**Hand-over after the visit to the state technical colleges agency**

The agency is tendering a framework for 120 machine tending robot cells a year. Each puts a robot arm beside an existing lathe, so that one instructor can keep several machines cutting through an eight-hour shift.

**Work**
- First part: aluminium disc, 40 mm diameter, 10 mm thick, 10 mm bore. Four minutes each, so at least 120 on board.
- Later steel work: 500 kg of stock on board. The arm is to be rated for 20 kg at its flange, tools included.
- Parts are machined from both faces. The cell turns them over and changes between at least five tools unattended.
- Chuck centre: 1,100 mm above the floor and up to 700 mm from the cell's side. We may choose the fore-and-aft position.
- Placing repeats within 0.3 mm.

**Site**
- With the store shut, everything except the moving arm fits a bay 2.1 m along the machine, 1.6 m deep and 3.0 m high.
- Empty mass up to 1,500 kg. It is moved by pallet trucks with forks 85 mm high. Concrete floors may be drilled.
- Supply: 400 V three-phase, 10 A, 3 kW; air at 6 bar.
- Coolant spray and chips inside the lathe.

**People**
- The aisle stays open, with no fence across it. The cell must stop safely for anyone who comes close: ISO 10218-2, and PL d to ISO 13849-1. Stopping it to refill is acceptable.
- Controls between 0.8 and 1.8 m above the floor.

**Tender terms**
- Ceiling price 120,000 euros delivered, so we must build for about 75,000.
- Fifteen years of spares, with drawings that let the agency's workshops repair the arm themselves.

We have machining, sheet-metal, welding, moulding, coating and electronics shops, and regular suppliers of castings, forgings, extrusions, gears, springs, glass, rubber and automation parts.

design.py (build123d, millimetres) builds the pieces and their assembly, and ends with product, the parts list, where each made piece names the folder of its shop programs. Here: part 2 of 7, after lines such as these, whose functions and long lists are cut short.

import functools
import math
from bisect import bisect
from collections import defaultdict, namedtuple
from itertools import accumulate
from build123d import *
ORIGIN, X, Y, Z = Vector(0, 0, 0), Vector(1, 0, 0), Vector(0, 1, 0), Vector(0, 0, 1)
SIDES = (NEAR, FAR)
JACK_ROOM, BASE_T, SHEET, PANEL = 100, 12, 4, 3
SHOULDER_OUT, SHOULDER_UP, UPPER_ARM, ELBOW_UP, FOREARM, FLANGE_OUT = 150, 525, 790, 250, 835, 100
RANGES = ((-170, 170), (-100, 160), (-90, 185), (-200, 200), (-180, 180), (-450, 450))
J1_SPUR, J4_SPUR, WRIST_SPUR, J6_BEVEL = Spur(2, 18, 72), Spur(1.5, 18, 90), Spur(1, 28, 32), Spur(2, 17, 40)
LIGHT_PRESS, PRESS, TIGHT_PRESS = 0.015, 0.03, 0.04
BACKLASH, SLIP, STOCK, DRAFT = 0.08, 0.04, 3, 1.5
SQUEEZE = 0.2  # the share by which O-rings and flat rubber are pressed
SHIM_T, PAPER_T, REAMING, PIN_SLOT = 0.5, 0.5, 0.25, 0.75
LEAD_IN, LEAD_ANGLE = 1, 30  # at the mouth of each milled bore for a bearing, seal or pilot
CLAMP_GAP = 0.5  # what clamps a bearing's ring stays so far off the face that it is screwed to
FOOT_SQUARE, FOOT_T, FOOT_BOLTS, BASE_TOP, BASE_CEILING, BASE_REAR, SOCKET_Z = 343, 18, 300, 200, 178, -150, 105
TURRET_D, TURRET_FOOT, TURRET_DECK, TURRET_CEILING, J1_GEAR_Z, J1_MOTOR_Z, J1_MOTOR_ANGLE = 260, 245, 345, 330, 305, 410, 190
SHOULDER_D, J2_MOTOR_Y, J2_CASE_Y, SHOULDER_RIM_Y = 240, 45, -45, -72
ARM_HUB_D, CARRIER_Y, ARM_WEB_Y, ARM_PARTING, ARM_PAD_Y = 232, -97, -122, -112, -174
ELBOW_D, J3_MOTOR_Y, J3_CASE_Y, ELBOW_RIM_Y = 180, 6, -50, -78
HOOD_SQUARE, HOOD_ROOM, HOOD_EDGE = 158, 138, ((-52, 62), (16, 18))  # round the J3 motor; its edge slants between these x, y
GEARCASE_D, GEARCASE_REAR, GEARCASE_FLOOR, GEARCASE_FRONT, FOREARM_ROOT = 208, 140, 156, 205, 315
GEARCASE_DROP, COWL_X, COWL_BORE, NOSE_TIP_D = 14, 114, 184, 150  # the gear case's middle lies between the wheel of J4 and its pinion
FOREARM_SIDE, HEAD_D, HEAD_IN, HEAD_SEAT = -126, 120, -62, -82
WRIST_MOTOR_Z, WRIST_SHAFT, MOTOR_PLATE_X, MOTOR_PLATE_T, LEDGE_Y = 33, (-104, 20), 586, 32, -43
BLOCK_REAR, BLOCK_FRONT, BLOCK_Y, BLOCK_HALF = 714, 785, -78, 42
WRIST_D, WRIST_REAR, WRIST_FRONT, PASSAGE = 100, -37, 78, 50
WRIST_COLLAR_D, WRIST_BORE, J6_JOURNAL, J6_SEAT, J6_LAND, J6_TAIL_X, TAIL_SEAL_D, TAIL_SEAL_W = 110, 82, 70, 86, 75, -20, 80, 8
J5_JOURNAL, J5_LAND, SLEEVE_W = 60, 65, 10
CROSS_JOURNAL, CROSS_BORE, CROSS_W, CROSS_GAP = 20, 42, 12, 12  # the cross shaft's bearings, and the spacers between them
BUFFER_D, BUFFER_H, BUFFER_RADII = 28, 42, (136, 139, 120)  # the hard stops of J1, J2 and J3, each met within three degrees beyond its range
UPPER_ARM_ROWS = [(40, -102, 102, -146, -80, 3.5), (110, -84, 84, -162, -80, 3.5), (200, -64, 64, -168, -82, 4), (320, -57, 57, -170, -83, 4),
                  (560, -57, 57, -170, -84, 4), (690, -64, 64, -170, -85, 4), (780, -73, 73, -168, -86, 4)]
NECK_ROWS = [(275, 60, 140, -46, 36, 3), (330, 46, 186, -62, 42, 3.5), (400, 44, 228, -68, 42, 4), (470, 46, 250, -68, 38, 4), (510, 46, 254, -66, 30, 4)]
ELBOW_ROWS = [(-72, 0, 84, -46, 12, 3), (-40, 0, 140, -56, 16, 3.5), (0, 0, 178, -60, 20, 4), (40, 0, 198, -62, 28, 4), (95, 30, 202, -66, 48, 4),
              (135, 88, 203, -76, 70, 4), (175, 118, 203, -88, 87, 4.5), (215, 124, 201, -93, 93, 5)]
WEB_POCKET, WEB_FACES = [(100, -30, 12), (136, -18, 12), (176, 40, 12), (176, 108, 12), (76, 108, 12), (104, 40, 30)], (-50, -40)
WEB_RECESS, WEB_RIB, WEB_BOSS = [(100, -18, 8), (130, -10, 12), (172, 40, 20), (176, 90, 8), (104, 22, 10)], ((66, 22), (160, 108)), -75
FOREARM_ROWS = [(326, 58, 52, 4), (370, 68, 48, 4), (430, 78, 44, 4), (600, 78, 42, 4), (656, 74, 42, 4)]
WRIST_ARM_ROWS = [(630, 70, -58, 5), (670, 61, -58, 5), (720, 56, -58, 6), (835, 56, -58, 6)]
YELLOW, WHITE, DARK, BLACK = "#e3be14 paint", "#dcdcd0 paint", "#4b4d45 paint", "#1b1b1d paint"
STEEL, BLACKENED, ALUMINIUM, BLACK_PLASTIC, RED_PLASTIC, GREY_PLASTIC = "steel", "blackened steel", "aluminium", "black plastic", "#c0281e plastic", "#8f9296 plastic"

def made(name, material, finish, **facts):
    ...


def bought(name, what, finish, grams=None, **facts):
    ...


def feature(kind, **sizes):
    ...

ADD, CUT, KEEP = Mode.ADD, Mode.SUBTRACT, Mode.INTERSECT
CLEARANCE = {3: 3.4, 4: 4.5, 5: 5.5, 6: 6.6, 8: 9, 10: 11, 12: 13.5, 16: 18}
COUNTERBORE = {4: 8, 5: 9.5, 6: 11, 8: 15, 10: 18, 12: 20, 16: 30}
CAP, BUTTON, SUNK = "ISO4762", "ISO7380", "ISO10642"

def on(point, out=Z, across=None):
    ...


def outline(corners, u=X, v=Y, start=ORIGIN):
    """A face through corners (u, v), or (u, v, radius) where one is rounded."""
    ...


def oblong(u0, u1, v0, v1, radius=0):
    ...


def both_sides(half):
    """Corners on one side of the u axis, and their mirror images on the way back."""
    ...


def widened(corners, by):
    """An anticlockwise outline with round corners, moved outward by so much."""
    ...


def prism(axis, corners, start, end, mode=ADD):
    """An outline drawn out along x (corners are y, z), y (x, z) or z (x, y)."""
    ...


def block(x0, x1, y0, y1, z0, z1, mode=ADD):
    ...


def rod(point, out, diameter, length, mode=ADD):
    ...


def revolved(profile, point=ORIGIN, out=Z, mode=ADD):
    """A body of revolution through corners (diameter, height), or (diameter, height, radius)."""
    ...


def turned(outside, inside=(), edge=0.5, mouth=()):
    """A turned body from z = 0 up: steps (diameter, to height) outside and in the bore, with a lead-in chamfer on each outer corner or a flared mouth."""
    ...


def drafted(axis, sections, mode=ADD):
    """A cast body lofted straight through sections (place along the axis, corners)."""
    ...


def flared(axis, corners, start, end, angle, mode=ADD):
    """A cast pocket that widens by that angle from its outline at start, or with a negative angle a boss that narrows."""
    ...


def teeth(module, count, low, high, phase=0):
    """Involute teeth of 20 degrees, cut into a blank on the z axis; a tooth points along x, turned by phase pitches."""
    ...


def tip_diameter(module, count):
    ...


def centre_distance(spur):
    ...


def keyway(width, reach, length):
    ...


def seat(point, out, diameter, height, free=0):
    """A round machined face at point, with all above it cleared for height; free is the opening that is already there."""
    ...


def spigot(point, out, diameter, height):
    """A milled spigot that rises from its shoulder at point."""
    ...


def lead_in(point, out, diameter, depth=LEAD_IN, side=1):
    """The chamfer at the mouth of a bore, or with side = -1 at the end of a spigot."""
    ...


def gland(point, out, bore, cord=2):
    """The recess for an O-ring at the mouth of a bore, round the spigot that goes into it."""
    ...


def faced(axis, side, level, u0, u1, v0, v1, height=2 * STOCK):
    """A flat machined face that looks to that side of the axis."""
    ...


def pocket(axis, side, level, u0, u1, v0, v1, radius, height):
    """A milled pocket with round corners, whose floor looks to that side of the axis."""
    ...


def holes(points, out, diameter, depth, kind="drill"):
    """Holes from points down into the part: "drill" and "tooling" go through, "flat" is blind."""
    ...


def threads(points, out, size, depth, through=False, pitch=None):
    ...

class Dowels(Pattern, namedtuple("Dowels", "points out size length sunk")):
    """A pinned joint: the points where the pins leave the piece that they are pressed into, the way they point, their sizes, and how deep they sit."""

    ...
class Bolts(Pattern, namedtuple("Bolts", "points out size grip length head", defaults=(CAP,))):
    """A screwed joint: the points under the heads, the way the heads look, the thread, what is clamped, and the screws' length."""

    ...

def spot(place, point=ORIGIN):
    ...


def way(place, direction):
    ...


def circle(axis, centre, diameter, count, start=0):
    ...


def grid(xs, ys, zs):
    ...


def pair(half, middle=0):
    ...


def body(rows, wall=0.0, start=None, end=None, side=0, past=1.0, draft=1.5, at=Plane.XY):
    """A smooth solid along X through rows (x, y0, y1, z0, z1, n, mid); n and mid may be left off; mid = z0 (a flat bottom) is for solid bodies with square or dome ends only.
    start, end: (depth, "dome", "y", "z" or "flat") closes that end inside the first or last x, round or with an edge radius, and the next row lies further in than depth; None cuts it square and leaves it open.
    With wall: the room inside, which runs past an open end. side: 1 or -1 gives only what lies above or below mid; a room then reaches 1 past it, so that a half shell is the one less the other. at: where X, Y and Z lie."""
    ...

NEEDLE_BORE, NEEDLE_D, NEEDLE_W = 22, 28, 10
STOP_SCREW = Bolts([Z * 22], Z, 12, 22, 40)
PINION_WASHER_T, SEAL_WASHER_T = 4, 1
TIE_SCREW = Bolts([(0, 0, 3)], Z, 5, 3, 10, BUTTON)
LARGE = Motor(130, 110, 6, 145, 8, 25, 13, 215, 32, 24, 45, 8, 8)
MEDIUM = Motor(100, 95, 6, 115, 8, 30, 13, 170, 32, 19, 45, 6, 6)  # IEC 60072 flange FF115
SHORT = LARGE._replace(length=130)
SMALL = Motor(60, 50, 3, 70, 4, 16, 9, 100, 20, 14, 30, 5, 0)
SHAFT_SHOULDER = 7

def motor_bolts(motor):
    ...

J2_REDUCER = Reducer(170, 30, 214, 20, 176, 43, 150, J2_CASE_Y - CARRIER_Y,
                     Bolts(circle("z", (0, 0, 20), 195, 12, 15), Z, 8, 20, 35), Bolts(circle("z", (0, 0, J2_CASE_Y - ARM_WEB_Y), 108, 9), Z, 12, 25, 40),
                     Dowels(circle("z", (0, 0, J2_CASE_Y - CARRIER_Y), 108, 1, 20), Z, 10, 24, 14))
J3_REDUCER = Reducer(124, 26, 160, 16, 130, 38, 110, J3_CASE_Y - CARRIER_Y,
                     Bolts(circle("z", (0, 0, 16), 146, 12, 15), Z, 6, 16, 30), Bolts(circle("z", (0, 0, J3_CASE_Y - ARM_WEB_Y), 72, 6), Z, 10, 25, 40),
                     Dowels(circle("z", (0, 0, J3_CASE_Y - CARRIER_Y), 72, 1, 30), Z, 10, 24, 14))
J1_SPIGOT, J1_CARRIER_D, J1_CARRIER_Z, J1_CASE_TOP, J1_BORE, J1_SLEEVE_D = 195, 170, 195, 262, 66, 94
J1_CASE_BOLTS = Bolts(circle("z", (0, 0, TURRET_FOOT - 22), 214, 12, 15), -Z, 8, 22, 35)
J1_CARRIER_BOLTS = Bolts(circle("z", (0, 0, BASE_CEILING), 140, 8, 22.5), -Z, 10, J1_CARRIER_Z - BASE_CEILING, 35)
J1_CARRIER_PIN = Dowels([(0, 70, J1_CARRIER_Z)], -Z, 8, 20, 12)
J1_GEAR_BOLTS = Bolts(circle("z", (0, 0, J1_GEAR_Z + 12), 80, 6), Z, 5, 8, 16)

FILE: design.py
# The planetary gearbox of J4: z = 0 is its output face
J4_UNIT, GEARBOX_LENGTH, GEARBOX_SHAFT = "low-backlash planetary gearbox size 60, 15:1, 44 Nm, 3 arcmin", 62, 12
GEARBOX_COLLAR, GEARBOX_END, END_WASHER_T = 14, 42, 3
GEARBOX_BOLTS = Bolts(circle("z", (0, 0, 7), 52, 4, 45), Z, 5, 7, 16)
GEARBOX_END_SCREW = Bolts([Z * (GEARBOX_END + CLAMP_GAP + END_WASHER_T)], Z, 4, CLAMP_GAP + END_WASHER_T, 12)  # in the shaft's DIN 332 centre


@bought("J4 gearbox case", J4_UNIT, ALUMINIUM, 750)
def make_j4_gearbox_case():
    floor = SMALL.pilot_h + 0.5 - GEARBOX_LENGTH
    with BuildPart() as part:
        prism("z", oblong(-30, 30, -30, 30, 4), -GEARBOX_LENGTH, 16 - GEARBOX_LENGTH)
        revolved([(0, 16 - GEARBOX_LENGTH), (60, 16 - GEARBOX_LENGTH), (60, 0), (40 - SLIP, 0), (40 - SLIP, 3), (0, 3)])
        revolved([(0, -GEARBOX_LENGTH), (SMALL.pilot, -GEARBOX_LENGTH), (SMALL.pilot, floor), (26.1, floor),
                  (26.1, -24.05), (36.1, -24.05), (36.1, -7.95), (17.1, -7.95), (17.1, 3), (0, 3)], mode=CUT)
        GEARBOX_BOLTS.tap()
        motor_bolts(SMALL).at(Pos(0, 0, -GEARBOX_LENGTH)).tap()
    return part.part


@bought("J4 gearbox output", J4_UNIT, STEEL, 250)
def make_j4_gearbox_output():
    with BuildPart() as part:
        revolved([(0, -24), (36, -24), (36, -8), (17, -8), (17, GEARBOX_COLLAR), (GEARBOX_SHAFT, GEARBOX_COLLAR), (GEARBOX_SHAFT, GEARBOX_END - 0.5),
                  (GEARBOX_SHAFT - 1, GEARBOX_END), (0, GEARBOX_END)])
        block(0, 7.5, -2, 2, GEARBOX_COLLAR + 1, GEARBOX_END - 1)  # DIN 6885 key
        GEARBOX_END_SCREW.tap()
    return part.part


@bought("J4 gearbox sun", J4_UNIT, STEEL, 70)
def make_j4_gearbox_sun():
    with BuildPart() as part:
        rod((0, 0, 6 - GEARBOX_LENGTH), Z, 26, GEARBOX_LENGTH - 30.5)
        rod((0, 0, -GEARBOX_LENGTH), Z, SMALL.shaft, GEARBOX_LENGTH, CUT)
        block(0, SMALL.shaft / 2 + 2.3, *pair(SMALL.key / 2), -GEARBOX_LENGTH, 0, CUT)
    return part.part


# The arm. Each link is drawn about its own axis, with the arm at zero: upper arm upright, forearm along x.

SHOULDER = Pos(SHOULDER_OUT, 0, SHOULDER_UP)
J1_MOTOR = on(circle("z", (0, 0, J1_MOTOR_Z), 2 * centre_distance(J1_SPUR), 1, J1_MOTOR_ANGLE)[0], -Z, Y)
J2_MOTOR, J2_CASE = SHOULDER * on((0, J2_MOTOR_Y, 0), -Y, -X), on((0, J2_CASE_Y, 0), -Y, X)
J3_MOTOR, J3_CASE = on((0, J3_MOTOR_Y, 0), -Y, -Z), on((0, J3_CASE_Y, 0), -Y, X)
GEARCASE_Z = ELBOW_UP - GEARCASE_DROP
J4_GEARBOX = on((GEARCASE_REAR, 0, ELBOW_UP - centre_distance(J4_SPUR)), X, Y)
BOSS_REAR, BOSS_SIDE = -144, 40  # machined faces of the J1 motor's boss
WRIST_MOTOR_Y = WRIST_SHAFT[0] + math.sqrt(centre_distance(WRIST_SPUR) ** 2 - (WRIST_MOTOR_Z - WRIST_SHAFT[1]) ** 2)
PLATE_FRONT, LID_T = MOTOR_PLATE_X + MOTOR_PLATE_T, 8
LID_FRONT = PLATE_FRONT + PAPER_T + LID_T
DRIVE_SIDE, NIPPLE_ROOM = FOREARM_SIDE + 0.5, 17  # the wrist drive's face under the cover, and the bore that takes a grease gun's coupler
RETAINER_T, RETAINER_RECESS = 7, 1  # the outer rings of J5 and J6 stand out of their bores; each retainer is centred on its ring and clamps it
HEAD_FACE, WRIST_FACE = [ring_face - RETAINER_RECESS - CLAMP_GAP for ring_face in (HEAD_IN, WRIST_FRONT)]
SPIGOT_END = HEAD_SEAT - 3  # of the wrist housing, which centres the wheel of J5
CROSS_SHOULDER = HEAD_SEAT + 2 * CROSS_W + CROSS_GAP

FOOT_SCREWS = Bolts(grid(pair(FOOT_BOLTS / 2), pair(FOOT_BOLTS / 2), [FOOT_T - 2]), Z, 16, FOOT_T - 2, 35)
FOOT_PINS = Dowels(grid([0], pair(145), [0]), Z, 12, 24, 14)
J1_BUFFER, J1_STOP_PIN = on((BUFFER_RADII[0], 0, TURRET_FOOT), -Z), Dowels([(-BUFFER_RADII[0], 0, BASE_TOP)], Z, 16, 40, 20)
# The buffers of J2 and J3 stand in the middle of the sector that the upper arm never enters
J2_BUFFER = SHOULDER * Rot(0, 180 + sum(RANGES[1]) / 2, 0) * on((0, SHOULDER_RIM_Y, BUFFER_RADII[1]), -Y)
J3_BUFFER = Rot(0, sum(RANGES[2]) / 2, 0) * on((0, ELBOW_RIM_Y, BUFFER_RADII[2]), -Y)
SOCKET_PLATE_SCREWS = Bolts(grid([BASE_REAR - SHEET], pair(70), pair(60, SOCKET_Z)), -X, 5, SHEET, 12)
BASE_STAY_SCREWS = Bolts(grid([49], pair(10), [BASE_CEILING - 3]), -Z, 5, 3, 10)
MOTOR_GUARD_SCREWS = Bolts(grid([BOSS_REAR - 2.5], (-50, 12), [388]), -X, 6, 2.5, 12)
TURRET_STAY_SCREWS = Bolts(grid((-72, -46), [BOSS_SIDE + 3], [372]), Y, 6, 3, 12)
TURRET_TIES = [on((-118, BOSS_SIDE, 385), Y, X), on((BOSS_REAR, -45, 354), -X, Y)]
GREASE_PORTS = {"J1": [on((BOSS_REAR, J1_MOTOR.position.Y, z), -X) for z in (308, 332)],  # inlet and outlet of each gear room
                "J2": [SHOULDER * on((x, J2_MOTOR_Y, z), Y) for x, z in ((75, 0), (0, 75))],
                "J3": [on((7 - ELBOW_D / 2, J3_MOTOR_Y - 19, z), -X) for z in pair(16)],
                "J4": [on((GEARCASE_REAR, 52, z), -X) for z in pair(48, GEARCASE_Z)],
                "wrist spurs": [on((MOTOR_PLATE_X + 11, DRIVE_SIDE + 11, z), -Y) for z in pair(42)],
                "hypoids": [on((BLOCK_FRONT + 2, HEAD_FACE, z), Y) for z in pair(31)],
                "J6": [on((x, WRIST_D / 2 - 1.5, 0), Y) for x in (-8, 48)]}
CABLE_COVER_SCREWS, CONDUIT_COVER_SCREWS = [Bolts(grid(pair(38), [ARM_PAD_Y - 1.5], heights), -Y, 6, 1.5, 10) for heights in ((190, 570), [120])]
ARM_TIES = [on((0, ARM_PAD_Y, z), -Y, Z) for z in (100, 380, 690)]
ARM_BOSSES = [*CABLE_COVER_SCREWS.points, *CONDUIT_COVER_SCREWS.points, *[tie.position for tie in ARM_TIES]]
ARM_CAP_SCREWS = Bolts(circle("y", (0, ARM_PAD_Y - 2, UPPER_ARM), 116, 4, 45), -Y, 5, 2, 10)
ELBOW_TIES = [on((GEARCASE_FRONT, -10, 90), X, Y), on((156, 76, 130), Y, X)]
NOSE_FLANGE, NOSE_CIRCLE, NOSE_REAR, NOSE_TIP, NOSE_PARTING = 14, 192, GEARCASE_FRONT - 4, FOREARM_ROOT - 16, GEARCASE_FRONT + 13
NOSE_SCREWS = Bolts(circle("x", (GEARCASE_FRONT + NOSE_FLANGE, 0, -GEARCASE_DROP), NOSE_CIRCLE, 8, 22.5), X, 6, NOSE_FLANGE, 30)
NOSE_PIN, GEARCASE_BORE = Dowels([(GEARCASE_FRONT, 0, NOSE_CIRCLE / 2 - GEARCASE_DROP)], X, 6, 20, 12), 176
VALVE_BRACKET_SCREWS = Bolts(grid([GEARCASE_REAR - 3], [-58], (218, 272)), -X, 6, 3, 12)
J4_SPINDLE_X, J4_GEAR_WIDTH, J4_JOURNAL, J4_BEARING_X = 198, 12, 75, (210, 274)
J4_GEAR_SCREWS = Bolts(circle("x", (J4_SPINDLE_X - 25, 0, 0), 63, 8), -X, 5, 25, 35)
FOREARM_SCREWS = Bolts(circle("x", (FOREARM_ROOT - 14, 0, 0), 140, 8, 22.5), -X, 6, 14, 25)
FOREARM_PIN, FOREARM_PILOT = Dowels([(FOREARM_ROOT, 0, 70)], -X, 6, 20, 12), 80
FOREARM_TIE, HOSE_WIPER = on((385, 20, 0), -Y, X), on(X * 634, X)
HOSE_SLACK = [(440, 5, 46), (520, 0, -46), (590, 0, 0), (643, 0, 0)]  # the tool's hoses wind inside the forearm
SIDE_OPENING = both_sides([(346, 40, 15), (430, 66, 40), (628, 66, 15), (650, 46, 20), (690, 40, 60), (BLOCK_FRONT + 2, 40), (BLOCK_FRONT + 2, 30), (FOREARM - 20, 30)])
TROUGH = (BLOCK_REAR - 18, BLOCK_FRONT + 5, *pair(BLOCK_HALF + 1), 7.5)  # the bearing block's pocket
SIDE_COVER = both_sides([(330, 56, 14), (428, 77, 120), (622, 77, 60), (670, 60, 60), (720, 55, 100), (796, 55, 20), (FOREARM - 22, 59, 50), (FOREARM + 59, 59, 58)])
GASKET_T = 1
COVER_IN = FOREARM_SIDE - (1 - SQUEEZE) * GASKET_T
SIDE_COVER_SCREWS = Bolts([*[(x, COVER_IN - 3, side * z) for x, z in ((339, 40), (440, 71.5), (530, 71.5), (606, 71.5), (690, 50), (765, 49.5)) for side in SIDES],
                           *circle("y", (FOREARM, COVER_IN - 3, 0), 109, 6, -90)[:4]], -Y, 4, FOREARM_SIDE - COVER_IN + 3, 12, BUTTON)
HATCH_X = 530
HATCH = oblong(*pair(43, HATCH_X), -52, 52, 8)
HATCH_OPENING = oblong(*pair(26, HATCH_X), -36, 36, 10)
HATCH_SCREWS = Bolts(grid(pair(35, HATCH_X), [COVER_IN - 3 - PAPER_T - 2], pair(44)), -Y, 5, PAPER_T + 2, 8, BUTTON)
COVER_PLUGS = [on((port.position.X, COVER_IN - 3, port.position.Z), -Y) for port in GREASE_PORTS["wrist spurs"]]
MOTOR_PLATE_SCREWS = Bolts(grid([MOTOR_PLATE_X + MOTOR_PLATE_T / 2], [LEDGE_Y - 40], pair(56)), -Y, 5, 40, 50)
MOTOR_PLATE_PINS = Dowels(grid([MOTOR_PLATE_X + MOTOR_PLATE_T / 2], [LEDGE_Y], pair(45)), -Y, 5, 16, 9)
LID_SCREWS = Bolts([(LID_FRONT, y, z) for y, z in ((-120, 0), (-66, 0), *both_sides([(-116, 43), (-57, 44)]))], X, 4, LID_FRONT - PLATE_FRONT, 16)
BLOCK_SCREWS = Bolts(grid((BLOCK_REAR + 33, BLOCK_REAR + 51), [BLOCK_Y - 40], pair(35)), -Y, 6, 40, 50)
BLOCK_PINS = Dowels(grid((BLOCK_REAR + 10, BLOCK_REAR + 50), [BLOCK_Y], [0]), -Y, 8, 20, 11)  # the first takes the hypoids' thrust
WRIST_MOTORS = {side: on((MOTOR_PLATE_X, WRIST_MOTOR_Y, side * WRIST_MOTOR_Z), X, Y) for side in SIDES}
RETAINER_SCREWS = Bolts(circle("z", (0, 0, RETAINER_T), 99, 6, 30), Z, 4, RETAINER_T + CLAMP_GAP, 16, BUTTON)
J5_RETAINER, J6_RETAINER = on((FOREARM, HEAD_IN - RETAINER_RECESS, 0), Y, X), on((WRIST_FRONT - RETAINER_RECESS, 0, 0), X, Y)
J5_RETAINER_SCREWS = Bolts(circle("z", (0, 0, -18), 89, 6, 30), -Z, 4, 18, 25)
J5_WHEEL_SCREWS = Bolts(circle("y", (0, SPIGOT_END - 5.5, 0), 51, 8, 22.5), -Y, 4, 5.5, 16)
J5_WHEEL_PINS = Dowels(circle("y", (0, SPIGOT_END, 0), 51, 2, 90), -Y, 5, 16, 9)  # they carry the torque of J5
LINER_T, ADAPTER_BORE = 5, 44
UNION_D, UNION_END, UNION_SEAT, UNION_PIN_D, UNION_PIN_Z = 36, -84, 4, 5, -78  # the rotary union, from the flange's face
HOSE_LINER = on(X * (WRIST_REAR - LINER_T), X, Y)
LINER_SCREWS = Bolts(circle("z", ORIGIN, 87.5, 4, 45), -Z, 3, LINER_T, 12)
TOOL_SCREWS, TOOL_PILOT = Bolts(circle("z", (0, 0, 8), 64, 8, 22.5), Z, 5, 8, 16), 78
TOOL_PIN = Dowels([(0, 32, 0)], Z, 6, 28, 8)  # the 6 H7 pin of ISO 9409-1; it clocks adapter and changer


def ridge(axis, level, side, start, end, flip=False):
    """Gives draft to a flat face that the parting crosses: the face lies at level on the sketch's first axis (second if flip), and looks to that side."""
    reach = 130
    corners = [(level, 0), *both_sides([(level - side * reach * math.tan(math.radians(DRAFT)), reach), (level + side * 20, reach)])]
    prism(axis, [c[::-1] if flip else c for c in corners], start, end, CUT)


def grease_ways(ports, depth):
    for port in ports:
        threads([port.position], way(port, Z), 6, 10)
        holes([port.position], way(port, Z), 5, depth)


@functools.cache
def base_outside():
    half = FOOT_SQUARE / 2
    with BuildPart() as part:
        drafted("z", [(-STOCK, oblong(-half, half, -half, half, 22)), (FOOT_T, oblong(0.6 - half, half - 0.6, 0.6 - half, half - 0.6, 21.4))])
        drafted("z", [(FOOT_T, oblong(-143, 163, -150, 150, 58)), (FOOT_T + 3, oblong(-138, 158, -145, 145, 53)), (FOOT_T + 10, oblong(-135, 154, -141, 141, 50)),
                      (BASE_TOP - 12, oblong(-127, 131, -128, 128, 66)), (BASE_TOP - 5, oblong(-124, 127, -125, 125, 63)), (BASE_TOP - 2, oblong(-117, 120, -118, 118, 56))])
        drafted("z", [(FOOT_T, oblong(BASE_REAR - 6, -100, -86, 86, 8)), (182, oblong(BASE_REAR - 2, -100, -82, 82, 8))])
        drafted("z", [(BASE_CEILING, oblong(BASE_REAR - 2, -110, -20, 20, 4)), (BASE_TOP + STOCK, oblong(BASE_REAR - 1.3, -111, -19, 19, 4))])  # the stop's lug
        revolved([(0, BASE_TOP - 4), (204, BASE_TOP - 4), (200, BASE_TOP + STOCK), (0, BASE_TOP + STOCK)])
    return part.part


@functools.cache
def base_cores():
    with BuildPart() as room:
        drafted("z", [(-50, oblong(-122, 142, -128, 128, 38)), (-STOCK, oblong(-124, 144, -130, 130, 40)), (BASE_CEILING - 11, oblong(-116, 121, -117, 117, 54)),
                      (BASE_CEILING - STOCK, oblong(-108, 113, -109, 109, 46))])
        revolved([(0, BASE_CEILING - 4), (80, BASE_CEILING - 4), (62, BASE_CEILING + 3), (0, BASE_CEILING + 3)])
    return (room.part,)


@made("Arm base", "cast iron", DARK)
def make_arm_base():
    with BuildPart() as part:
        add(base_outside())
        add(base_cores(), mode=CUT)
        faced("z", -1, 0, *pair(FOOT_SQUARE / 2 + 8), *pair(FOOT_SQUARE / 2 + 1), 2 * STOCK)
        seat((0, 0, BASE_CEILING), -Z, 166, STOCK, free=104)
        J1_CARRIER_BOLTS.clear()
        BASE_STAY_SCREWS.tap()
        seat((0, 0, BASE_TOP), Z, 210, STOCK)
        seat((0, 0, J1_CARRIER_Z), Z, J1_CARRIER_D, BASE_TOP - J1_CARRIER_Z)
        lead_in(Z * BASE_TOP, Z, J1_CARRIER_D)
        seat((0, 0, BASE_CEILING - 1), Z, 70, J1_CARRIER_Z - BASE_CEILING + 1)
        seat(J1_TUBE.position + Z, Z, 80, J1_CARRIER_Z - J1_TUBE.position.Z - 1, free=70)
        gland(Z * J1_CARRIER_Z, Z, 80)
        J1_CARRIER_PIN.receive_slotted(Y)
        seat(J1_STOP_PIN.points[0], Z, 66, STOCK)
        J1_STOP_PIN.seat()
        FOOT_PINS.receive_slotted(Y)
        holes([p + Z * 2 for p in FOOT_SCREWS.points], Z, COUNTERBORE[16], 2, "flat")
        holes([(p.X, p.Y, 0) for p in FOOT_SCREWS.points], -Z, CLEARANCE[16], FOOT_T)
        holes(circle("z", (0, 0, BASE_TOP + STOCK), 30, 3), Z, 6.6, 30, "tooling")
        holes(grid(pair(110), pair(160), [FOOT_T]), Z, 6.6, FOOT_T + STOCK, "tooling")
        faced("x", -1, 2.5 - FOOT_SQUARE / 2, *pair(FOOT_SQUARE / 2), -20, 20, 3 * STOCK)  # the gate was here
        faced("x", -1, BASE_REAR, -90, 90, 32, BASE_TOP + 6)
        seat((-114, 0, SOCKET_Z), -X, 130, -114 - BASE_REAR)
        SOCKET_PLATE_SCREWS.tap()
    return part.part


def upright_body(rows, parting, wall=0.0, **ends):
    """A link that stands along z and is parted at a value of y."""
    return body([(*r, parting) for r in rows], wall, at=Plane(origin=ORIGIN, x_dir=Z, z_dir=Y), **ends)


def buffer_boss(place):
    revolved([(0, -42), (42, -42), (36, STOCK), (0, STOCK)], place.position, way(place, Z))


def buffer_seat(place, diameter=42, height=STOCK):
    seat(place.position, way(place, Z), diameter, height)
    STOP_SCREW.at(place).tap()


@functools.cache
def turret_outside():
    motor, low = J1_MOTOR.position, TURRET_FOOT - STOCK
    boss = lambda less: oblong(BOSS_REAR - 5 + less, motor.X + 56 - less, 280 + less, J1_MOTOR_Z + 5 - less, 5)
    with BuildPart() as part:
        revolved([(0, low - 3), (TURRET_D - 8, low - 3), (TURRET_D, 290, 200), (TURRET_D - 6, TURRET_DECK + 1, 28), (0, TURRET_DECK + 1)])
        for level, side in ((low - 2.5, -1), (TURRET_DECK, 1)):
            ridge("x", level, side, *pair(TURRET_D), flip=True)
        add(upright_body(NECK_ROWS, 0, start=(24, "dome")))
        revolved([(0, SHOULDER_RIM_Y - STOCK), (SHOULDER_D - 4, SHOULDER_RIM_Y - STOCK), (SHOULDER_D, 0), (SHOULDER_D - 2, 14, 20), (196, J2_MOTOR_Y + STOCK), (0, J2_MOTOR_Y + STOCK)],
                 SHOULDER.position, Y)
        drafted("y", [(motor.Y - 54, boss(1.9)), (0, boss(0)), (BOSS_SIDE + STOCK, boss(1.2))])
        drafted("y", [(y, oblong(100, BUFFER_RADII[0] + 18 - less, low - 2 + less, 330, 6)) for y, less in ((-18, 0.6), (0, 0), (18, 0.6))])
        buffer_boss(J2_BUFFER)
    return part.part


@functools.cache
def turret_cores():
    """The gear room of J1 with the pinion's well, the shoulder's bore, and the pocket in the neck."""
    with BuildPart() as gear_room:
        revolved([(0, TURRET_FOOT - 40), (184, TURRET_FOOT - 36), (184, TURRET_CEILING - 2, 4), (54, TURRET_CEILING), (54, TURRET_DECK + 30), (0, TURRET_DECK + 32)])
        revolved([(0, 294), (58, 296, 4), (58, J1_MOTOR_Z + 36), (0, J1_MOTOR_Z + 38)], (J1_MOTOR.position.X, J1_MOTOR.position.Y, 0))
    with BuildPart() as shoulder:
        revolved([(0, -110), (208, -110), (210, J2_CASE_Y - STOCK), (162, J2_CASE_Y - STOCK), (160, -17), (104, -17), (100, 85), (0, 85)], SHOULDER.position, Y)
    with BuildPart() as pocket:
        drafted("y", [(-40, [(108, 348, 10), (164, 348, 10), (194, 400, 10), (76, 400, 10)]), (85, [(112, 352, 8), (160, 352, 8), (186, 396, 8), (84, 396, 8)])])
    return gear_room.part, shoulder.part, pocket.part


@made("Turret", "cast iron", YELLOW)
def make_turret():
    motor = J1_MOTOR.position
    with BuildPart() as part:
        add(turret_outside())
        add(turret_cores(), mode=CUT)
        seat((0, 0, TURRET_FOOT), -Z, TURRET_D + 4, 2 * STOCK, free=180)
        seat((0, 0, J1_CASE_TOP + 1), -Z, J1_SPIGOT, J1_CASE_TOP + 1 - TURRET_FOOT, free=180)
        seat((0, 0, TURRET_CEILING + 2), -Z, 76, 4, free=50)
        seat((0, 0, TURRET_DECK + 3), -Z, 62, TURRET_DECK + 1 - TURRET_CEILING, free=50)
        gland((0, 0, TURRET_FOOT), -Z, J1_SPIGOT)
        J1_CASE_BOLTS.tap()
        buffer_seat(J1_BUFFER, 54, 2 * STOCK)
        buffer_seat(J2_BUFFER)
        holes(circle("z", (0, 0, TURRET_FOOT - 2 * STOCK), 214, 2, 90), -Z, 9, TURRET_DECK - TURRET_FOOT + 2 * STOCK, "tooling")
        seat(spot(SHOULDER, Y * SHOULDER_RIM_Y), -Y, SHOULDER_D + 4, STOCK, free=204)
        seat(spot(SHOULDER, Y * J2_CASE_Y), -Y, J2_REDUCER.flange + 4, J2_CASE_Y - SHOULDER_RIM_Y, free=156)
        seat(spot(SHOULDER, Y * (J2_CASE_Y + J2_REDUCER.depth + 1)), -Y, J2_REDUCER.spigot, J2_REDUCER.depth + 1, free=96)
        seat(J2_MOTOR.position + Y, -Y, LARGE.pilot, J2_MOTOR_Y - J2_CASE_Y - J2_REDUCER.depth, free=96)
        gland(spot(SHOULDER, Y * J2_CASE_Y), -Y, J2_REDUCER.spigot)
        J2_REDUCER.case_bolts.at(SHOULDER * J2_CASE).tap()
        seat(J2_MOTOR.position, Y, 208, STOCK, free=96)
        gland(J2_MOTOR.position, Y, LARGE.pilot)
        motor_bolts(LARGE).at(J2_MOTOR).tap()
        grease_ways(GREASE_PORTS["J2"], J2_MOTOR_Y - J2_CASE_Y - J2_REDUCER.depth)
        faced("y", 1, BOSS_SIDE, BOSS_REAR - 8, motor.X + 60, 356, J1_MOTOR_Z + 8, STOCK)
        TURRET_STAY_SCREWS.tap()
        faced("z", 1, J1_MOTOR_Z, BOSS_REAR - 8, motor.X + 58, motor.Y - 56, BOSS_SIDE + 5)
        seat(motor - Z * (MEDIUM.pilot_h + 1), Z, MEDIUM.pilot, MEDIUM.pilot_h + 1, free=54)
        gland(motor, Z, MEDIUM.pilot)
        motor_bolts(MEDIUM).at(J1_MOTOR).tap()
        faced("x", -1, BOSS_REAR, motor.Y - 56, BOSS_SIDE + 5, 276, J1_MOTOR_Z + 2)
        MOTOR_GUARD_SCREWS.tap()
        for tie in TURRET_TIES:
            TIE_SCREW.at(tie).tap()
        grease_ways(GREASE_PORTS["J1"], 30)
    return part.part


@functools.cache
def upper_arm_outside():
    top, pad = (0, 0, UPPER_ARM), ARM_PAD_Y - STOCK
    with BuildPart() as part:
        add(upright_body(UPPER_ARM_ROWS, ARM_PARTING))
        revolved([(0, -73), (ARM_HUB_D - 2, -73), (ARM_HUB_D, ARM_PARTING), (ARM_HUB_D - 4, -134, 16), (164, -154, 8), (146, -154, 3), (140, ARM_WEB_Y - STOCK), (0, ARM_WEB_Y - STOCK)], ORIGIN, Y)
        revolved([(0, -79), (158, -79), (160, ARM_PARTING), (156, -164, 14), (134, pad), (0, pad)], top, Y)
        for point in ARM_BOSSES:
            revolved([(0, -150), (34, -150), (24, pad), (0, pad)], (point.X, 0, point.Z), Y)
        revolved([(0, ARM_WEB_Y - STOCK), (138, ARM_WEB_Y - STOCK), (143, -180), (0, -180)], ORIGIN, Y, CUT)
        revolved([(0, ARM_WEB_Y - STOCK), (96, ARM_WEB_Y - STOCK), (100, -180), (0, -180)], top, Y, CUT)
    return part.part


CORE_WINDOWS = (240, 580)  # on the inner side of the upper arm


@functools.cache
def upper_arm_cores():
    rows = [(125, -79, 79, -163, -80, 3.5), *UPPER_ARM_ROWS[2:-1]]
    with BuildPart() as room:
        add(upright_body(rows, ARM_PARTING, 11, start=(24, "flat"), end=(24, "flat")))
        for z in CORE_WINDOWS:
            revolved([(0, -105), (46, -105), (42, -45), (0, -45)], (0, 0, z), Y)
    return (room.part,)


@made("Upper arm", "cast iron", YELLOW)
def make_upper_arm():
    with BuildPart() as part:
        add(upper_arm_outside())
        add(upper_arm_cores(), mode=CUT)
        for z, size, rim, across, recess in ((0, J2_REDUCER, -76, 236, 134), (UPPER_ARM, J3_REDUCER, -82, 164, 94)):
            seat((0, rim, z), Y, across, STOCK)
            seat((0, CARRIER_Y + 5, z), Y, size.body + 6, rim - CARRIER_Y - 5)
            seat((0, CARRIER_Y, z), Y, size.carrier, 5)
            lead_in((0, CARRIER_Y + 5, z), Y, size.carrier)
            seat((0, ARM_WEB_Y, z), -Y, recess, STOCK + 1)
        faced("y", 1, ARM_PARTING - 28, ARM_HUB_D / 2 - 2, ARM_HUB_D / 2 + 18, -25, 25, 68)  # the gate was here
        holes([(x, ARM_PAD_Y, z) for z in CORE_WINDOWS for x in pair(10)], -Y, 6.6, 24, "tooling")
        for size, place in ((J2_REDUCER, J2_CASE), (J3_REDUCER, Pos(0, 0, UPPER_ARM) * J3_CASE)):
            size.carrier_bolts.at(place).clear()
            size.pin.at(place).receive()
        seat((0, ARM_PAD_Y, UPPER_ARM), -Y, 146, STOCK, free=96)
        for point in ARM_BOSSES:
            seat((point.X, ARM_PAD_Y, point.Z), -Y, 32, STOCK)
        ARM_CAP_SCREWS.tap()
        CABLE_COVER_SCREWS.tap()
        CONDUIT_COVER_SCREWS.tap()
        for tie in ARM_TIES:
            TIE_SCREW.at(tie).tap()
    return part.part

@functools.cache
def elbow_outside():
    front, (front_tie, side_tie) = GEARCASE_FRONT + 2 * STOCK, [tie.position for tie in ELBOW_TIES]
    pad = lambda less: oblong(180, GEARCASE_FRONT + STOCK - less, *pair(16 - less, front_tie.Z), 4)
    hood, (high, low) = oblong(*pair(HOOD_SQUARE / 2), *pair(HOOD_SQUARE / 2), 18), HOOD_EDGE
    notch = [(x, GEARCASE_Z + z, radius) for x, z, radius in both_sides([(COWL_X - 10, -34, 2), (GEARCASE_REAR - 5, -14, 10)])]
    root, boss = map(Vector, WEB_RIB)
    across = Z.cross(boss - root).normalized() * 6
    with BuildPart() as gear_case:
        revolved([(0, COWL_X), (GEARCASE_D - 3, COWL_X, 4), (GEARCASE_D, GEARCASE_FLOOR), (GEARCASE_D, front), (0, front)], Z * GEARCASE_Z, X)
        ridge("z", front - 1, 1, *pair(GEARCASE_D, GEARCASE_Z))
        ridge("z", COWL_X + 0.5, -1, *pair(GEARCASE_D, GEARCASE_Z))
        for side in SIDES:  # coolant drains from the cowl by these notches
            flared("y", notch, side * (GEARCASE_D / 2 - 24), side * (GEARCASE_D / 2 + 2), DRAFT, CUT)
    with BuildPart() as barrel:
        revolved([(0, ELBOW_RIM_Y - STOCK), (ELBOW_D - 4, ELBOW_RIM_Y - STOCK), (ELBOW_D, 0), (ELBOW_D - 1, 10, 20), (ELBOW_D - 32, 52), (0, 52)], ORIGIN, Y)
        drafted("y", [(-64, oblong(*pair(66), *pair(66), 30)), (0, hood), (high[1], widened(hood, -2))])
        prism("z", [(high[0] - 15, high[1] + 10), (*low, 40), (ELBOW_D, low[1]), (ELBOW_D, high[1] + 10)], *pair(ELBOW_D), CUT)
    with BuildPart() as part:
        add(upright_body(ELBOW_ROWS, 0, start=(12, "flat")))
        ridge("x", ELBOW_ROWS[0][0] + 1, -1, -50, GEARCASE_FRONT, flip=True)
        flared("y", WEB_RECESS, WEB_FACES[0], ELBOW_RIM_Y, 12, CUT)
        add(gear_case)
        add(barrel)
        flared("y", [(p.X, p.Y, 3) for p in (root - across, boss - across, boss + across, root + across)], WEB_BOSS + 4, WEB_FACES[0] + 4, 8)
        revolved([(0, WEB_BOSS), (38, WEB_BOSS, 4), (48, WEB_FACES[0] + 5), (0, WEB_FACES[0] + 5)], (boss.X, 0, boss.Y), Y)
        revolved([(0, 0), (32, 0, 2), (38, -30), (0, -30)], side_tie, Y)
        drafted("y", [(-28, pad(0.8)), (0, pad(0)), (8, pad(0.3))])
        buffer_boss(J3_BUFFER)
        flared("y", oblong(*pair(HOOD_ROOM / 2), *pair(HOOD_ROOM / 2), 11), J3_MOTOR_Y + STOCK, high[1] + 5, DRAFT, CUT)
    return part.part


@functools.cache
def elbow_cores():
    """The gear room of J4 with the cowl behind it, the bore of J3, and the pocket in the web."""
    floor, gearbox = GEARCASE_REAR - STOCK, J4_GEARBOX.position
    with BuildPart() as gear_room:
        revolved([(0, GEARCASE_FLOOR + STOCK), (GEARCASE_BORE - 8, GEARCASE_FLOOR + STOCK), (GEARCASE_BORE - 8, 245), (0, 249)], Z * GEARCASE_Z, X)
        rod((floor - 1, 0, ELBOW_UP), X, 54, 30)
        revolved([(0, COWL_X - 28), (COWL_BORE, COWL_X - 24), (COWL_BORE, floor), (0, floor)], Z * GEARCASE_Z, X)
        revolved([(0, COWL_X - 50), (84, COWL_X - 48), (84, COWL_X - 14), (66, floor), (0, floor)], Z * gearbox.Z, X)
    with BuildPart() as bore:
        revolved([(0, -115), (154, -115), (156, J3_CASE_Y - STOCK), (116, J3_CASE_Y - STOCK), (114, -26), (103, -26), (100, 50), (0, 50)], ORIGIN, Y)
    with BuildPart() as web:
        flared("y", WEB_POCKET, WEB_FACES[1], 95, -DRAFT)
    return gear_room.part, bore.part, web.part


@made("Elbow", "aluminium A356", YELLOW)
def make_elbow():
    axis, gearbox, middle = Pos(0, 0, ELBOW_UP), J4_GEARBOX.position, Z * GEARCASE_Z
    motor_seat = pair(SHORT.square / 2 + 2)
    with BuildPart() as part:
        add(elbow_outside())
        add(elbow_cores(), mode=CUT)
        seat(Y * ELBOW_RIM_Y, -Y, ELBOW_D + 4, STOCK, free=150)
        seat(Y * J3_CASE_Y, -Y, J3_REDUCER.flange + 4, J3_CASE_Y - ELBOW_RIM_Y, free=110)
        seat(Y * (J3_CASE_Y + J3_REDUCER.depth + 1), -Y, J3_REDUCER.spigot, J3_REDUCER.depth + 1, free=96)
        seat(J3_MOTOR.position + Y, -Y, SHORT.pilot, J3_MOTOR_Y - J3_CASE_Y - J3_REDUCER.depth, free=96)
        gland(Y * J3_CASE_Y, -Y, J3_REDUCER.spigot)
        J3_REDUCER.case_bolts.at(J3_CASE).tap()
        buffer_seat(J3_BUFFER)
        eye = Vector(WEB_RIB[1][0], WEB_BOSS + 2, WEB_RIB[1][1])  # an eye bolt lifts the elbow here
        seat(eye, -Y, 26, STOCK)
        threads([eye], -Y, 10, 17)
        pocket("y", 1, J3_MOTOR_Y, *motor_seat, *motor_seat, 10.5, STOCK + 1)
        gland(J3_MOTOR.position, Y, SHORT.pilot)
        motor_bolts(SHORT).at(J3_MOTOR).tap()
        for port in GREASE_PORTS["J3"]:
            seat(port.position, -X, 20, 8)
        grease_ways(GREASE_PORTS["J3"], 34)
        seat(middle + X * GEARCASE_FRONT, X, GEARCASE_D + 4, 2 * STOCK, free=GEARCASE_BORE - 12)
        seat(middle + X * GEARCASE_FLOOR, X, GEARCASE_BORE, GEARCASE_FRONT - GEARCASE_FLOOR, free=20)
        seat((J4_SEAL_X, 0, ELBOW_UP), X, 105, GEARCASE_FLOOR - J4_SEAL_X, free=50)
        seat(J4_TUBE.position - X * 6, X, J4_TUBE_D - 5, J4_SEAL_X - GEARCASE_REAR + 6, free=50)
        lead_in(middle + X * GEARCASE_FRONT, X, GEARCASE_BORE)
        lead_in((GEARCASE_FLOOR, 0, ELBOW_UP), X, 105)
        seat(gearbox - X * 6, X, 40, GEARCASE_FLOOR - GEARCASE_REAR + 6)
        GEARBOX_BOLTS.at(J4_GEARBOX).clear(sunk=GEARCASE_FRONT - GEARCASE_REAR - GEARBOX_BOLTS.grip)
        NOSE_SCREWS.at(axis).tap()
        NOSE_PIN.at(axis).seat()
        seat(ELBOW_TIES[0].position, X, 52, STOCK + 1)
        for tie in ELBOW_TIES:
            TIE_SCREW.at(tie).tap()
        seat(middle + X * GEARCASE_REAR, -X, COWL_BORE - 6, STOCK + 1, free=20)
        seat(gearbox, -X, 62, STOCK + 1)
        seat(J4_TUBE.position + X * J4_TUBE_COLLAR, -X, J4_TUBE_D, J4_TUBE_COLLAR, free=70)
        lead_in(J4_TUBE.position, -X, J4_TUBE_D)
        lead_in(gearbox, -X, 40, LEAD_IN / 2)
        holes([(x, WEB_FACES[1], z) for x, z in ((114, -2), (146, 22), (165, 62), (118, 96))], Y, 6.6, 28, "tooling")
        holes(circle("x", middle + X * (GEARCASE_FRONT + 2 * STOCK), NOSE_CIRCLE, 2), X, 6.6, GEARCASE_FRONT - GEARCASE_REAR + 2 * STOCK + 5, "tooling")
        VALVE_BRACKET_SCREWS.tap()
        grease_ways(GREASE_PORTS["J4"], GEARCASE_FLOOR - GEARCASE_REAR)
    return part.part


def forearm_body(rows, side, **ends):
    """A body along x that is flat at y = side and rounded toward the other side."""
    return body([(x, -half, half, side, inner, n, side) for x, half, inner, n in rows], draft=0, at=Plane(origin=ORIGIN, x_dir=X, z_dir=Y), **ends)


@functools.cache
def forearm_outside():
    side = FOREARM_SIDE - STOCK
    with BuildPart() as wrist_arm:
        add(forearm_body(WRIST_ARM_ROWS, side - 4))
        ridge("x", WRIST_ARM_ROWS[0][2] - 1, 1, 600, 900)
    with BuildPart() as part:
        add(forearm_body(FOREARM_ROWS, side - 5))
        ridge("y", FOREARM_ROWS[0][0] + 0.5, -1, -140, 60)
        revolved([(0, FOREARM_ROWS[-1][0] - 1), (130, FOREARM_ROWS[-1][0] - 4, 60), (320, 625), (320, 700), (0, 700)], (0, -40, 0), X, CUT)
        add(wrist_arm)
        revolved([(0, FOREARM_ROOT - 6), (156, FOREARM_ROOT - 6), (156, FOREARM_ROOT + 22, 6), (96, FOREARM_ROOT + 56), (0, FOREARM_ROOT + 56)], ORIGIN, X)
        ridge("y", FOREARM_ROOT - 5, -1, -80, 80)
        revolved([(0, side - 6), (HEAD_D, side - 6), (HEAD_D, HEAD_IN + STOCK, 5), (0, HEAD_IN + STOCK + 2)], (FOREARM, 0, 0), Y)
        prism("x", [(side - 2, 0), (side + 0.5, 95), (side - 20, 95), (side - 20, -95), (side + 0.5, -95)], 300, 910, CUT)
    return part.part


@functools.cache
def forearm_cores():
    """The motors' room, the shafts' trough and the gear room of J5, carried through the open side, the hose passage and the bore of J5."""
    with BuildPart() as room:
        add(forearm_body([(x, half - 8, inner - 8, n) for x, half, inner, n in FOREARM_ROWS], FOREARM_SIDE - 10))
        prism("y", both_sides([(346.5, 39.5, 15), (430, 65.5, 40), (626, 65.5, 15), (640, 50, 10)]), -100, 60, KEEP)
        prism("y", SIDE_OPENING, FOREARM_SIDE - 35, HEAD_SEAT - 7)
        prism("y", [c for c in SIDE_OPENING if abs(c[1]) >= 40], HEAD_SEAT - 7, BLOCK_Y - STOCK)
        for side in SIDES:
            prism("y", oblong(MOTOR_PLATE_X - 2, PLATE_FRONT + 30, side * 36, side * 90, 5), LEDGE_Y - STOCK, 60, CUT)
        revolved([(0, 270), (PASSAGE, 272), (PASSAGE, 352), (0, 352)], ORIGIN, X)
        revolved([(0, FOREARM_SIDE - 35), (92, FOREARM_SIDE - 35), (92, HEAD_SEAT - 7), (66, HEAD_SEAT - 7), (66, HEAD_IN + 32), (0, HEAD_IN + 34)], (FOREARM, 0, 0), Y)
        revolved([(0, 630), (PASSAGE, 630), (PASSAGE, 690), (0, 692)], ORIGIN, X)
        revolved([(0, -STOCK), (24, -STOCK), (27, 40), (0, 40)], FOREARM_TIE.position, Y, CUT)
    return (room.part,)


@made("Forearm", "aluminium A356", YELLOW)
def make_forearm():
    with BuildPart() as part:
        add(forearm_outside())
        add(forearm_cores(), mode=CUT)
        faced("y", -1, FOREARM_SIDE, FOREARM_ROOT, FOREARM + HEAD_D / 2 + 2, -82, 82)
        seat((FOREARM, HEAD_SEAT - 3, 0), -Y, 99, HEAD_SEAT - 3 - FOREARM_SIDE, free=62)
        pocket("y", -1, BLOCK_Y, *TROUGH, BLOCK_Y - FOREARM_SIDE)
        for side in SIDES:
            pocket("y", -1, LEDGE_Y, MOTOR_PLATE_X - 8, PLATE_FRONT + 8, *pair(20, side * 45), 10.5, STOCK + 1)
        MOTOR_PLATE_PINS.seat()
        BLOCK_PINS.seat()
        seat(FOREARM_TIE.position, -Y, 30, STOCK + 1)
        for bolts in (SIDE_COVER_SCREWS, MOTOR_PLATE_SCREWS, BLOCK_SCREWS, TIE_SCREW.at(FOREARM_TIE)):
            bolts.tap()
        seat((FOREARM, HEAD_FACE, 0), Y, HEAD_D + 6, 2 * STOCK + 1, free=62)
        seat((FOREARM, HEAD_SEAT - 4, 0), Y, 73, HEAD_FACE - HEAD_SEAT + 4, free=62)
        seat((FOREARM, HEAD_SEAT, 0), Y, 78, HEAD_FACE - HEAD_SEAT, free=72)
        gland(J5_RETAINER.position, Y, 78)
        grease_ways(GREASE_PORTS["hypoids"], HEAD_FACE - BLOCK_Y)
        screws = J5_RETAINER_SCREWS.at(J5_RETAINER)  # they leave the gear room outside the O-ring, so each has a seal washer under its head
        holes([point + screws.out * screws.size for point in screws.points], screws.out, COUNTERBORE[screws.size], screws.size + SEAL_WASHER_T, "flat")
        screws.clear(from_behind=True)
        seat(X * FOREARM_ROOT, -X, 160, 2 * STOCK, free=46)
        seat(X * (FOREARM_ROOT + 5), -X, FOREARM_PILOT, 5, free=46)
        lead_in(X * FOREARM_ROOT, -X, FOREARM_PILOT)
        FOREARM_SCREWS.tap()
        FOREARM_PIN.seat()
    return part.part


@functools.cache
def wrist_outside():
    with BuildPart() as part:
        revolved([(0, WRIST_REAR - 4), (92, WRIST_REAR - 4), (WRIST_D - 2, WRIST_REAR + 5, 12), (WRIST_D, -18, 20), (WRIST_D, WRIST_FRONT - 20, 3),
                  (WRIST_COLLAR_D, WRIST_FRONT - 15, 3), (WRIST_COLLAR_D, WRIST_FRONT + 5), (0, WRIST_FRONT + 5)], ORIGIN, X)
        ridge("y", WRIST_REAR - STOCK, -1, *pair(WRIST_D))
        ridge("y", WRIST_FRONT + STOCK + 1, 1, *pair(WRIST_D))
        revolved([(0, -20), (56, -20), (72, -44, 10), (72, SPIGOT_END - 5), (0, SPIGOT_END - 5)], ORIGIN, Y)
        ridge("x", SPIGOT_END - STOCK - 1, -1, *pair(WRIST_D))
    return part.part


@functools.cache
def wrist_cores():
    cored = WRIST_BORE - 2 * STOCK
    with BuildPart() as bore:
        revolved([(0, WRIST_REAR - 34), (66, WRIST_REAR - 32), (66, J6_TAIL_X + STOCK), (cored, J6_TAIL_X + STOCK + 2), (cored, WRIST_FRONT + 32), (0, WRIST_FRONT + 34)], ORIGIN, X)
        revolved([(0, 0), (32, 0), (32, SPIGOT_END - 30), (0, SPIGOT_END - 32)], ORIGIN, Y)
    return (bore.part,)


@made("Wrist housing", "aluminium A356", YELLOW)
def make_wrist_housing():
    tail, shoulder = WRIST_REAR + TAIL_SEAL_W, HEAD_IN + SLEEVE_W
    with BuildPart() as part:
        add(wrist_outside())
        add(wrist_cores(), mode=CUT)
        seat(X * WRIST_FACE, X, WRIST_COLLAR_D + 4, 2 * STOCK, free=72)
        seat(X * J6_TAIL_X, X, WRIST_BORE, WRIST_FACE - J6_TAIL_X, free=62)
        seat(X * (tail - 1), X, 72 - PRESS, J6_TAIL_X - tail + 1, free=62)  # the 6811 bearing's seat, bored in one clamping with the front one
        seat(X * (WRIST_FRONT - 8), X, J6_SEAT, WRIST_FACE - WRIST_FRONT + 8, free=80)
        gland(J6_RETAINER.position, X, J6_SEAT)
        RETAINER_SCREWS.at(J6_RETAINER).tap()
        seat(X * WRIST_REAR, -X, WRIST_D + 2, 2 * STOCK, free=62)
        seat(X * tail, -X, TAIL_SEAL_D, TAIL_SEAL_W, free=62)
        lead_in(X * WRIST_REAR, -X, TAIL_SEAL_D)
        lead_in(X * tail, -X, 72 - PRESS)
        LINER_SCREWS.at(HOSE_LINER).tap()
        seat(Y * SPIGOT_END, -Y, 78, 2 * STOCK)
        revolved(oblong(J5_JOURNAL, 80, SPIGOT_END, shoulder), ORIGIN, Y, CUT)
        feature("spigot", at=Y * shoulder, out=-Y, d=J5_JOURNAL, height=shoulder - SPIGOT_END)
        lead_in(Y * SPIGOT_END, -Y, J5_JOURNAL, LEAD_IN / 2, side=-1)
        seat(Y * -24, -Y, 38.5, -24 - SPIGOT_END, free=28)
        seat(Y * CROSS_SHOULDER, -Y, CROSS_BORE, CROSS_SHOULDER - SPIGOT_END, free=36)
        lead_in(Y * SPIGOT_END, -Y, CROSS_BORE)
        J5_WHEEL_SCREWS.tap()
        J5_WHEEL_PINS.seat()
        for port in GREASE_PORTS["J6"]:
            seat(port.position, Y, 14, STOCK)
            threads([port.position], Y, 6, 8, through=True)
    return part.part


# Gears and turned parts of the arm, each on its own z axis

J1_GEAR, J1_TUBE = Pos(0, 0, J1_GEAR_Z), Pos(0, 0, 184)
J1_PINION_LENGTH = J1_MOTOR_Z - SHAFT_SHOULDER - J1_GEAR_Z + 1
J4_SEAL_X, J4_PILOT, J4_PILOT_H, PILOT_PLAY = GEARCASE_FLOOR - 8, 100, 3, 0.01
J4_GEAR, J4_COUNTER_GEAR = on(X * (J4_SPINDLE_X - J4_GEAR_WIDTH - J4_PILOT_H), X, -Z), on(X * (J4_SEAL_X + 1), X, -Z)
J4_SPINDLE = on(X * J4_SPINDLE_X, X, Y)
J4_PINION_X, J4_NEEDLE = GEARCASE_REAR + GEARBOX_COLLAR, on((NOSE_REAR, 0, -centre_distance(J4_SPUR)), X)
J4_PLAY = 0.04  # the mean backlash: the wheel's halves are set in mesh to 0.02 at the tightest place of a whole turn, and the teeth's runout adds up to 0.04
J4_SET = math.degrees((2 * BACKLASH - J4_PLAY) / (J4_SPUR.module * J4_SPUR.wheel))
J6_FLANGE = on(X * (WRIST_REAR + 1), X, Y)
J4_TUBE, J4_TUBE_D, J4_TUBE_COLLAR = on((GEARCASE_REAR, 0, ELBOW_UP), X), 78, 6
SPUR_X, SPUR_WIDTH, PINION_HUB = PLATE_FRONT - 12, 10, 6
PINION_SET_SCREW = on((0, 11, PINION_HUB / 2), Y)
GEAR_STEEL, WRIST_GEAR_BORE = "case-hardening steel 16MnCr5", 11.98


@made("J1 centre gear", GEAR_STEEL, STEEL)
def make_j1_centre_gear():
    with BuildPart() as part:
        turned([(tip_diameter(J1_SPUR.module, J1_SPUR.wheel), 18)], [(J1_SLEEVE_D, 4), (J1_BORE, 18)])
        J1_GEAR_BOLTS.seen_from(J1_GEAR).clear(sunk=6)
        teeth(J1_SPUR.module, J1_SPUR.wheel, 0, 18)
    return part.part


@made("J1 pinion", GEAR_STEEL, STEEL)
def make_j1_pinion():
    with BuildPart() as part:
        turned([(30, J1_PINION_LENGTH - 20), (tip_diameter(J1_SPUR.module, J1_SPUR.pinion), J1_PINION_LENGTH)], [(MEDIUM.shaft, 40), (25, J1_PINION_LENGTH)])
        keyway(MEDIUM.key, MEDIUM.shaft / 2 + 2.6, 41)
        teeth(J1_SPUR.module, J1_SPUR.pinion, J1_PINION_LENGTH - 20, J1_PINION_LENGTH)
    return part.part


@made("J1 cable tube", "steel C45", BLACKENED)
def make_j1_cable_tube():
    """It turns with the turret, and its foot runs in the lip seal that closes the gear room below."""
    collar = TURRET_CEILING + 2 - J1_TUBE.position.Z
    with BuildPart() as part:
        turned([(64, collar - 5), (72, collar), (62 + 2 * PRESS, collar + 16)], [(55, collar + 16)], edge=1)
    return part.part


@made("J4 cable tube", "acetal (POM)", "white plastic")
def make_j4_cable_tube():
    """It leads the harness through the counter gear's neck. It goes in from the rear, once the wheel has been set and clamped through its bore in the elbow."""
    length = 26
    with BuildPart() as part:
        turned([(J4_TUBE_D + 0.12, J4_TUBE_COLLAR), (60, length)], [(PASSAGE, length)], edge=1)
    return part.part


@made("J4 pinion", GEAR_STEEL, STEEL)
def make_j4_pinion():
    """Its H7 bore slides onto the gearbox's keyed shaft, and the end screw clamps it to the shaft's collar.
    Its far end runs in a needle bearing in the nose, which takes most of the tooth force off the gearbox."""
    low, high = J4_SPINDLE_X - 2 * J4_GEAR_WIDTH - 1 - J4_PINION_X, J4_SPINDLE_X + 1 - J4_PINION_X
    length, bore = J4_NEEDLE.position.X + NEEDLE_W + 0.5 - J4_PINION_X, GEARBOX_END + CLAMP_GAP - GEARBOX_COLLAR
    with BuildPart() as part:
        turned([(23, low), (tip_diameter(J4_SPUR.module, J4_SPUR.pinion), high), (NEEDLE_BORE, length)], [(GEARBOX_SHAFT, bore), (16.5, length)])
        keyway(4, 7.8, bore + 1)
        teeth(J4_SPUR.module, J4_SPUR.pinion, low, high)
    return part.part


@made("J4 gear", GEAR_STEEL, STEEL)
def make_j4_gear():
    """It is screwed to the spindle's end; the shim between its hub and the inner ring is chosen to preload the two bearings by 0.02."""
    low, high, length = J4_PILOT_H, J4_PILOT_H + J4_GEAR_WIDTH, J4_BEARING_X[0] - SHIM_T - J4_GEAR.position.X
    with BuildPart() as part:
        turned([(J4_PILOT - PILOT_PLAY, low), (tip_diameter(J4_SPUR.module, J4_SPUR.wheel), high), (84, length)], [(PASSAGE, high), (J4_JOURNAL, length)])
        J4_GEAR_SCREWS.seen_from(J4_GEAR).clear(below=J4_GEAR_SCREWS.grip - high)
        teeth(J4_SPUR.module, J4_SPUR.wheel, low, high)
    return part.part


@made("J4 counter gear", GEAR_STEEL, STEEL)
def make_j4_counter_gear():
    """The wheel's other half. With the forearm in place, a pin spanner through the elbow's rear bore turns it on its pilot to the pinion's other flanks,
    and its screws are tightened the same way. Its neck runs in the rear lip seal."""
    floor = J4_GEAR.position.X - J4_COUNTER_GEAR.position.X
    high, screws = floor + J4_PILOT_H - CLAMP_GAP, J4_GEAR_SCREWS.seen_from(J4_COUNTER_GEAR)
    low, heads = high - J4_GEAR_WIDTH, round(screws.points[0].Z)
    with BuildPart() as part:
        turned([(85, low), (tip_diameter(J4_SPUR.module, J4_SPUR.wheel), high)], [(74, heads), (PASSAGE, floor), (J4_PILOT, high)])
        screws.clear(depth=floor - heads)
        holes(circle("z", Z * heads, 63, 2, 22.5), -Z, 5, 6, "flat")
        teeth(J4_SPUR.module, J4_SPUR.wheel, low, high)
    return part.part


@made("J4 spindle", "steel C45", YELLOW)
def make_j4_spindle():
    steps = [(J4_JOURNAL - PILOT_PLAY, J4_BEARING_X[0] - 1), (J4_JOURNAL + 0.01, J4_BEARING_X[1] + 16), (85, FOREARM_ROOT - 14), (156, FOREARM_ROOT), (FOREARM_PILOT - SLIP, FOREARM_ROOT + 4)]
    with BuildPart() as part:
        turned([(d, x - J4_SPINDLE_X) for d, x in steps], [(PASSAGE, FOREARM_ROOT + 4 - J4_SPINDLE_X)])
        J4_GEAR_SCREWS.seen_from(J4_SPINDLE).tap()
        FOREARM_SCREWS.seen_from(J4_SPINDLE).clear()
        FOREARM_PIN.seen_from(J4_SPINDLE).receive_slotted(Y)
    return part.part


@functools.cache
def nose_outside():
    """It tapers from the gear case to the forearm's root, with a flute for each screw."""
    middle, flange, tip = Z * -GEARCASE_DROP, GEARCASE_FRONT + PAPER_T - STOCK, NOSE_TIP + STOCK
    rims = ((NOSE_PARTING, GEARCASE_D, 1), ((NOSE_PARTING + tip) / 2, 186, 0.6), (tip, NOSE_TIP_D, 0))
    with BuildPart() as part:
        loft([Face(Wire.make_circle(d / 2, Plane(middle * share + X * x, -Z, X))) for x, d, share in rims])
        loft([Face(Wire.make_circle(d / 2, Plane(middle + X * x, -Z, X))) for x, d in ((flange, GEARCASE_D - 0.8), (NOSE_PARTING, GEARCASE_D))])
        revolved([(0, NOSE_REAR - STOCK), (GEARCASE_BORE + 5, NOSE_REAR - STOCK), (GEARCASE_BORE + 6, flange), (0, flange)], middle, X)
        for point in NOSE_SCREWS.points:
            out = (point - middle - X * point.X).normalized()
            loft([outline([(-half, -half, half - 1), (40, -half - 12), (40, half + 12), (-half, half, half - 1)], out, X.cross(out), point + X * rise)
                  for half, rise in ((9, 2), (12, tip + 2 - point.X))], ruled=True, mode=CUT)
    return part.part


@functools.cache
def nose_cores():
    with BuildPart() as bore:
        revolved([(0, NOSE_REAR - 35), (88, NOSE_REAR - 35), (91, NOSE_PARTING), (85, NOSE_TIP + 30), (0, NOSE_TIP + 30)], ORIGIN, X)
        revolved([(0, 234), (146, 234, 8), (128, 266, 8), (0, 266)], Z * -8, X)  # between the bearings' shoulders
    return (bore.part,)


@made("J4 nose", "aluminium A356", YELLOW)
def make_j4_nose():
    middle, flange, pilot = Z * -GEARCASE_DROP, GEARCASE_FRONT + PAPER_T, GEARCASE_BORE - 2 * PRESS
    shoulders = (J4_BEARING_X[0] + 16, J4_BEARING_X[1])
    with BuildPart() as part:
        add(nose_outside())
        add(nose_cores(), mode=CUT)
        seat(middle + X * NOSE_REAR, -X, GEARCASE_BORE + 10, STOCK, free=56)
        spigot(middle + X * flange, -X, pilot, flange - NOSE_REAR)
        lead_in(middle + X * NOSE_REAR, -X, pilot, side=-1)
        seat(X * NOSE_TIP, X, NOSE_TIP_D + 10, 2 * STOCK, free=82)
        spigot(X * (NOSE_TIP - 6), X, 126, 6)  # the heads of the forearm's screws run round this neck
        for shoulder, mouth, out in zip(shoulders, (NOSE_REAR, NOSE_TIP), (-X, X)):
            seat(X * shoulder, out, 105 - PRESS, abs(mouth - shoulder), free=82)
            lead_in(X * mouth, out, 105 - PRESS)
        seat(X * (shoulders[0] - 1), X, 96, shoulders[1] - shoulders[0] + 1, free=82)
        holes([point + X * 2 for point in NOSE_SCREWS.points], X, 12, 2, "flat")
        NOSE_SCREWS.clear(from_behind=True)
        NOSE_PIN.receive(beyond=PAPER_T)
        seat(spot(J4_NEEDLE, Z * (NEEDLE_W + 2)), -X, NEEDLE_D - PRESS, NEEDLE_W + 2)
        lead_in(J4_NEEDLE.position, -X, NEEDLE_D - PRESS)
    return part.part
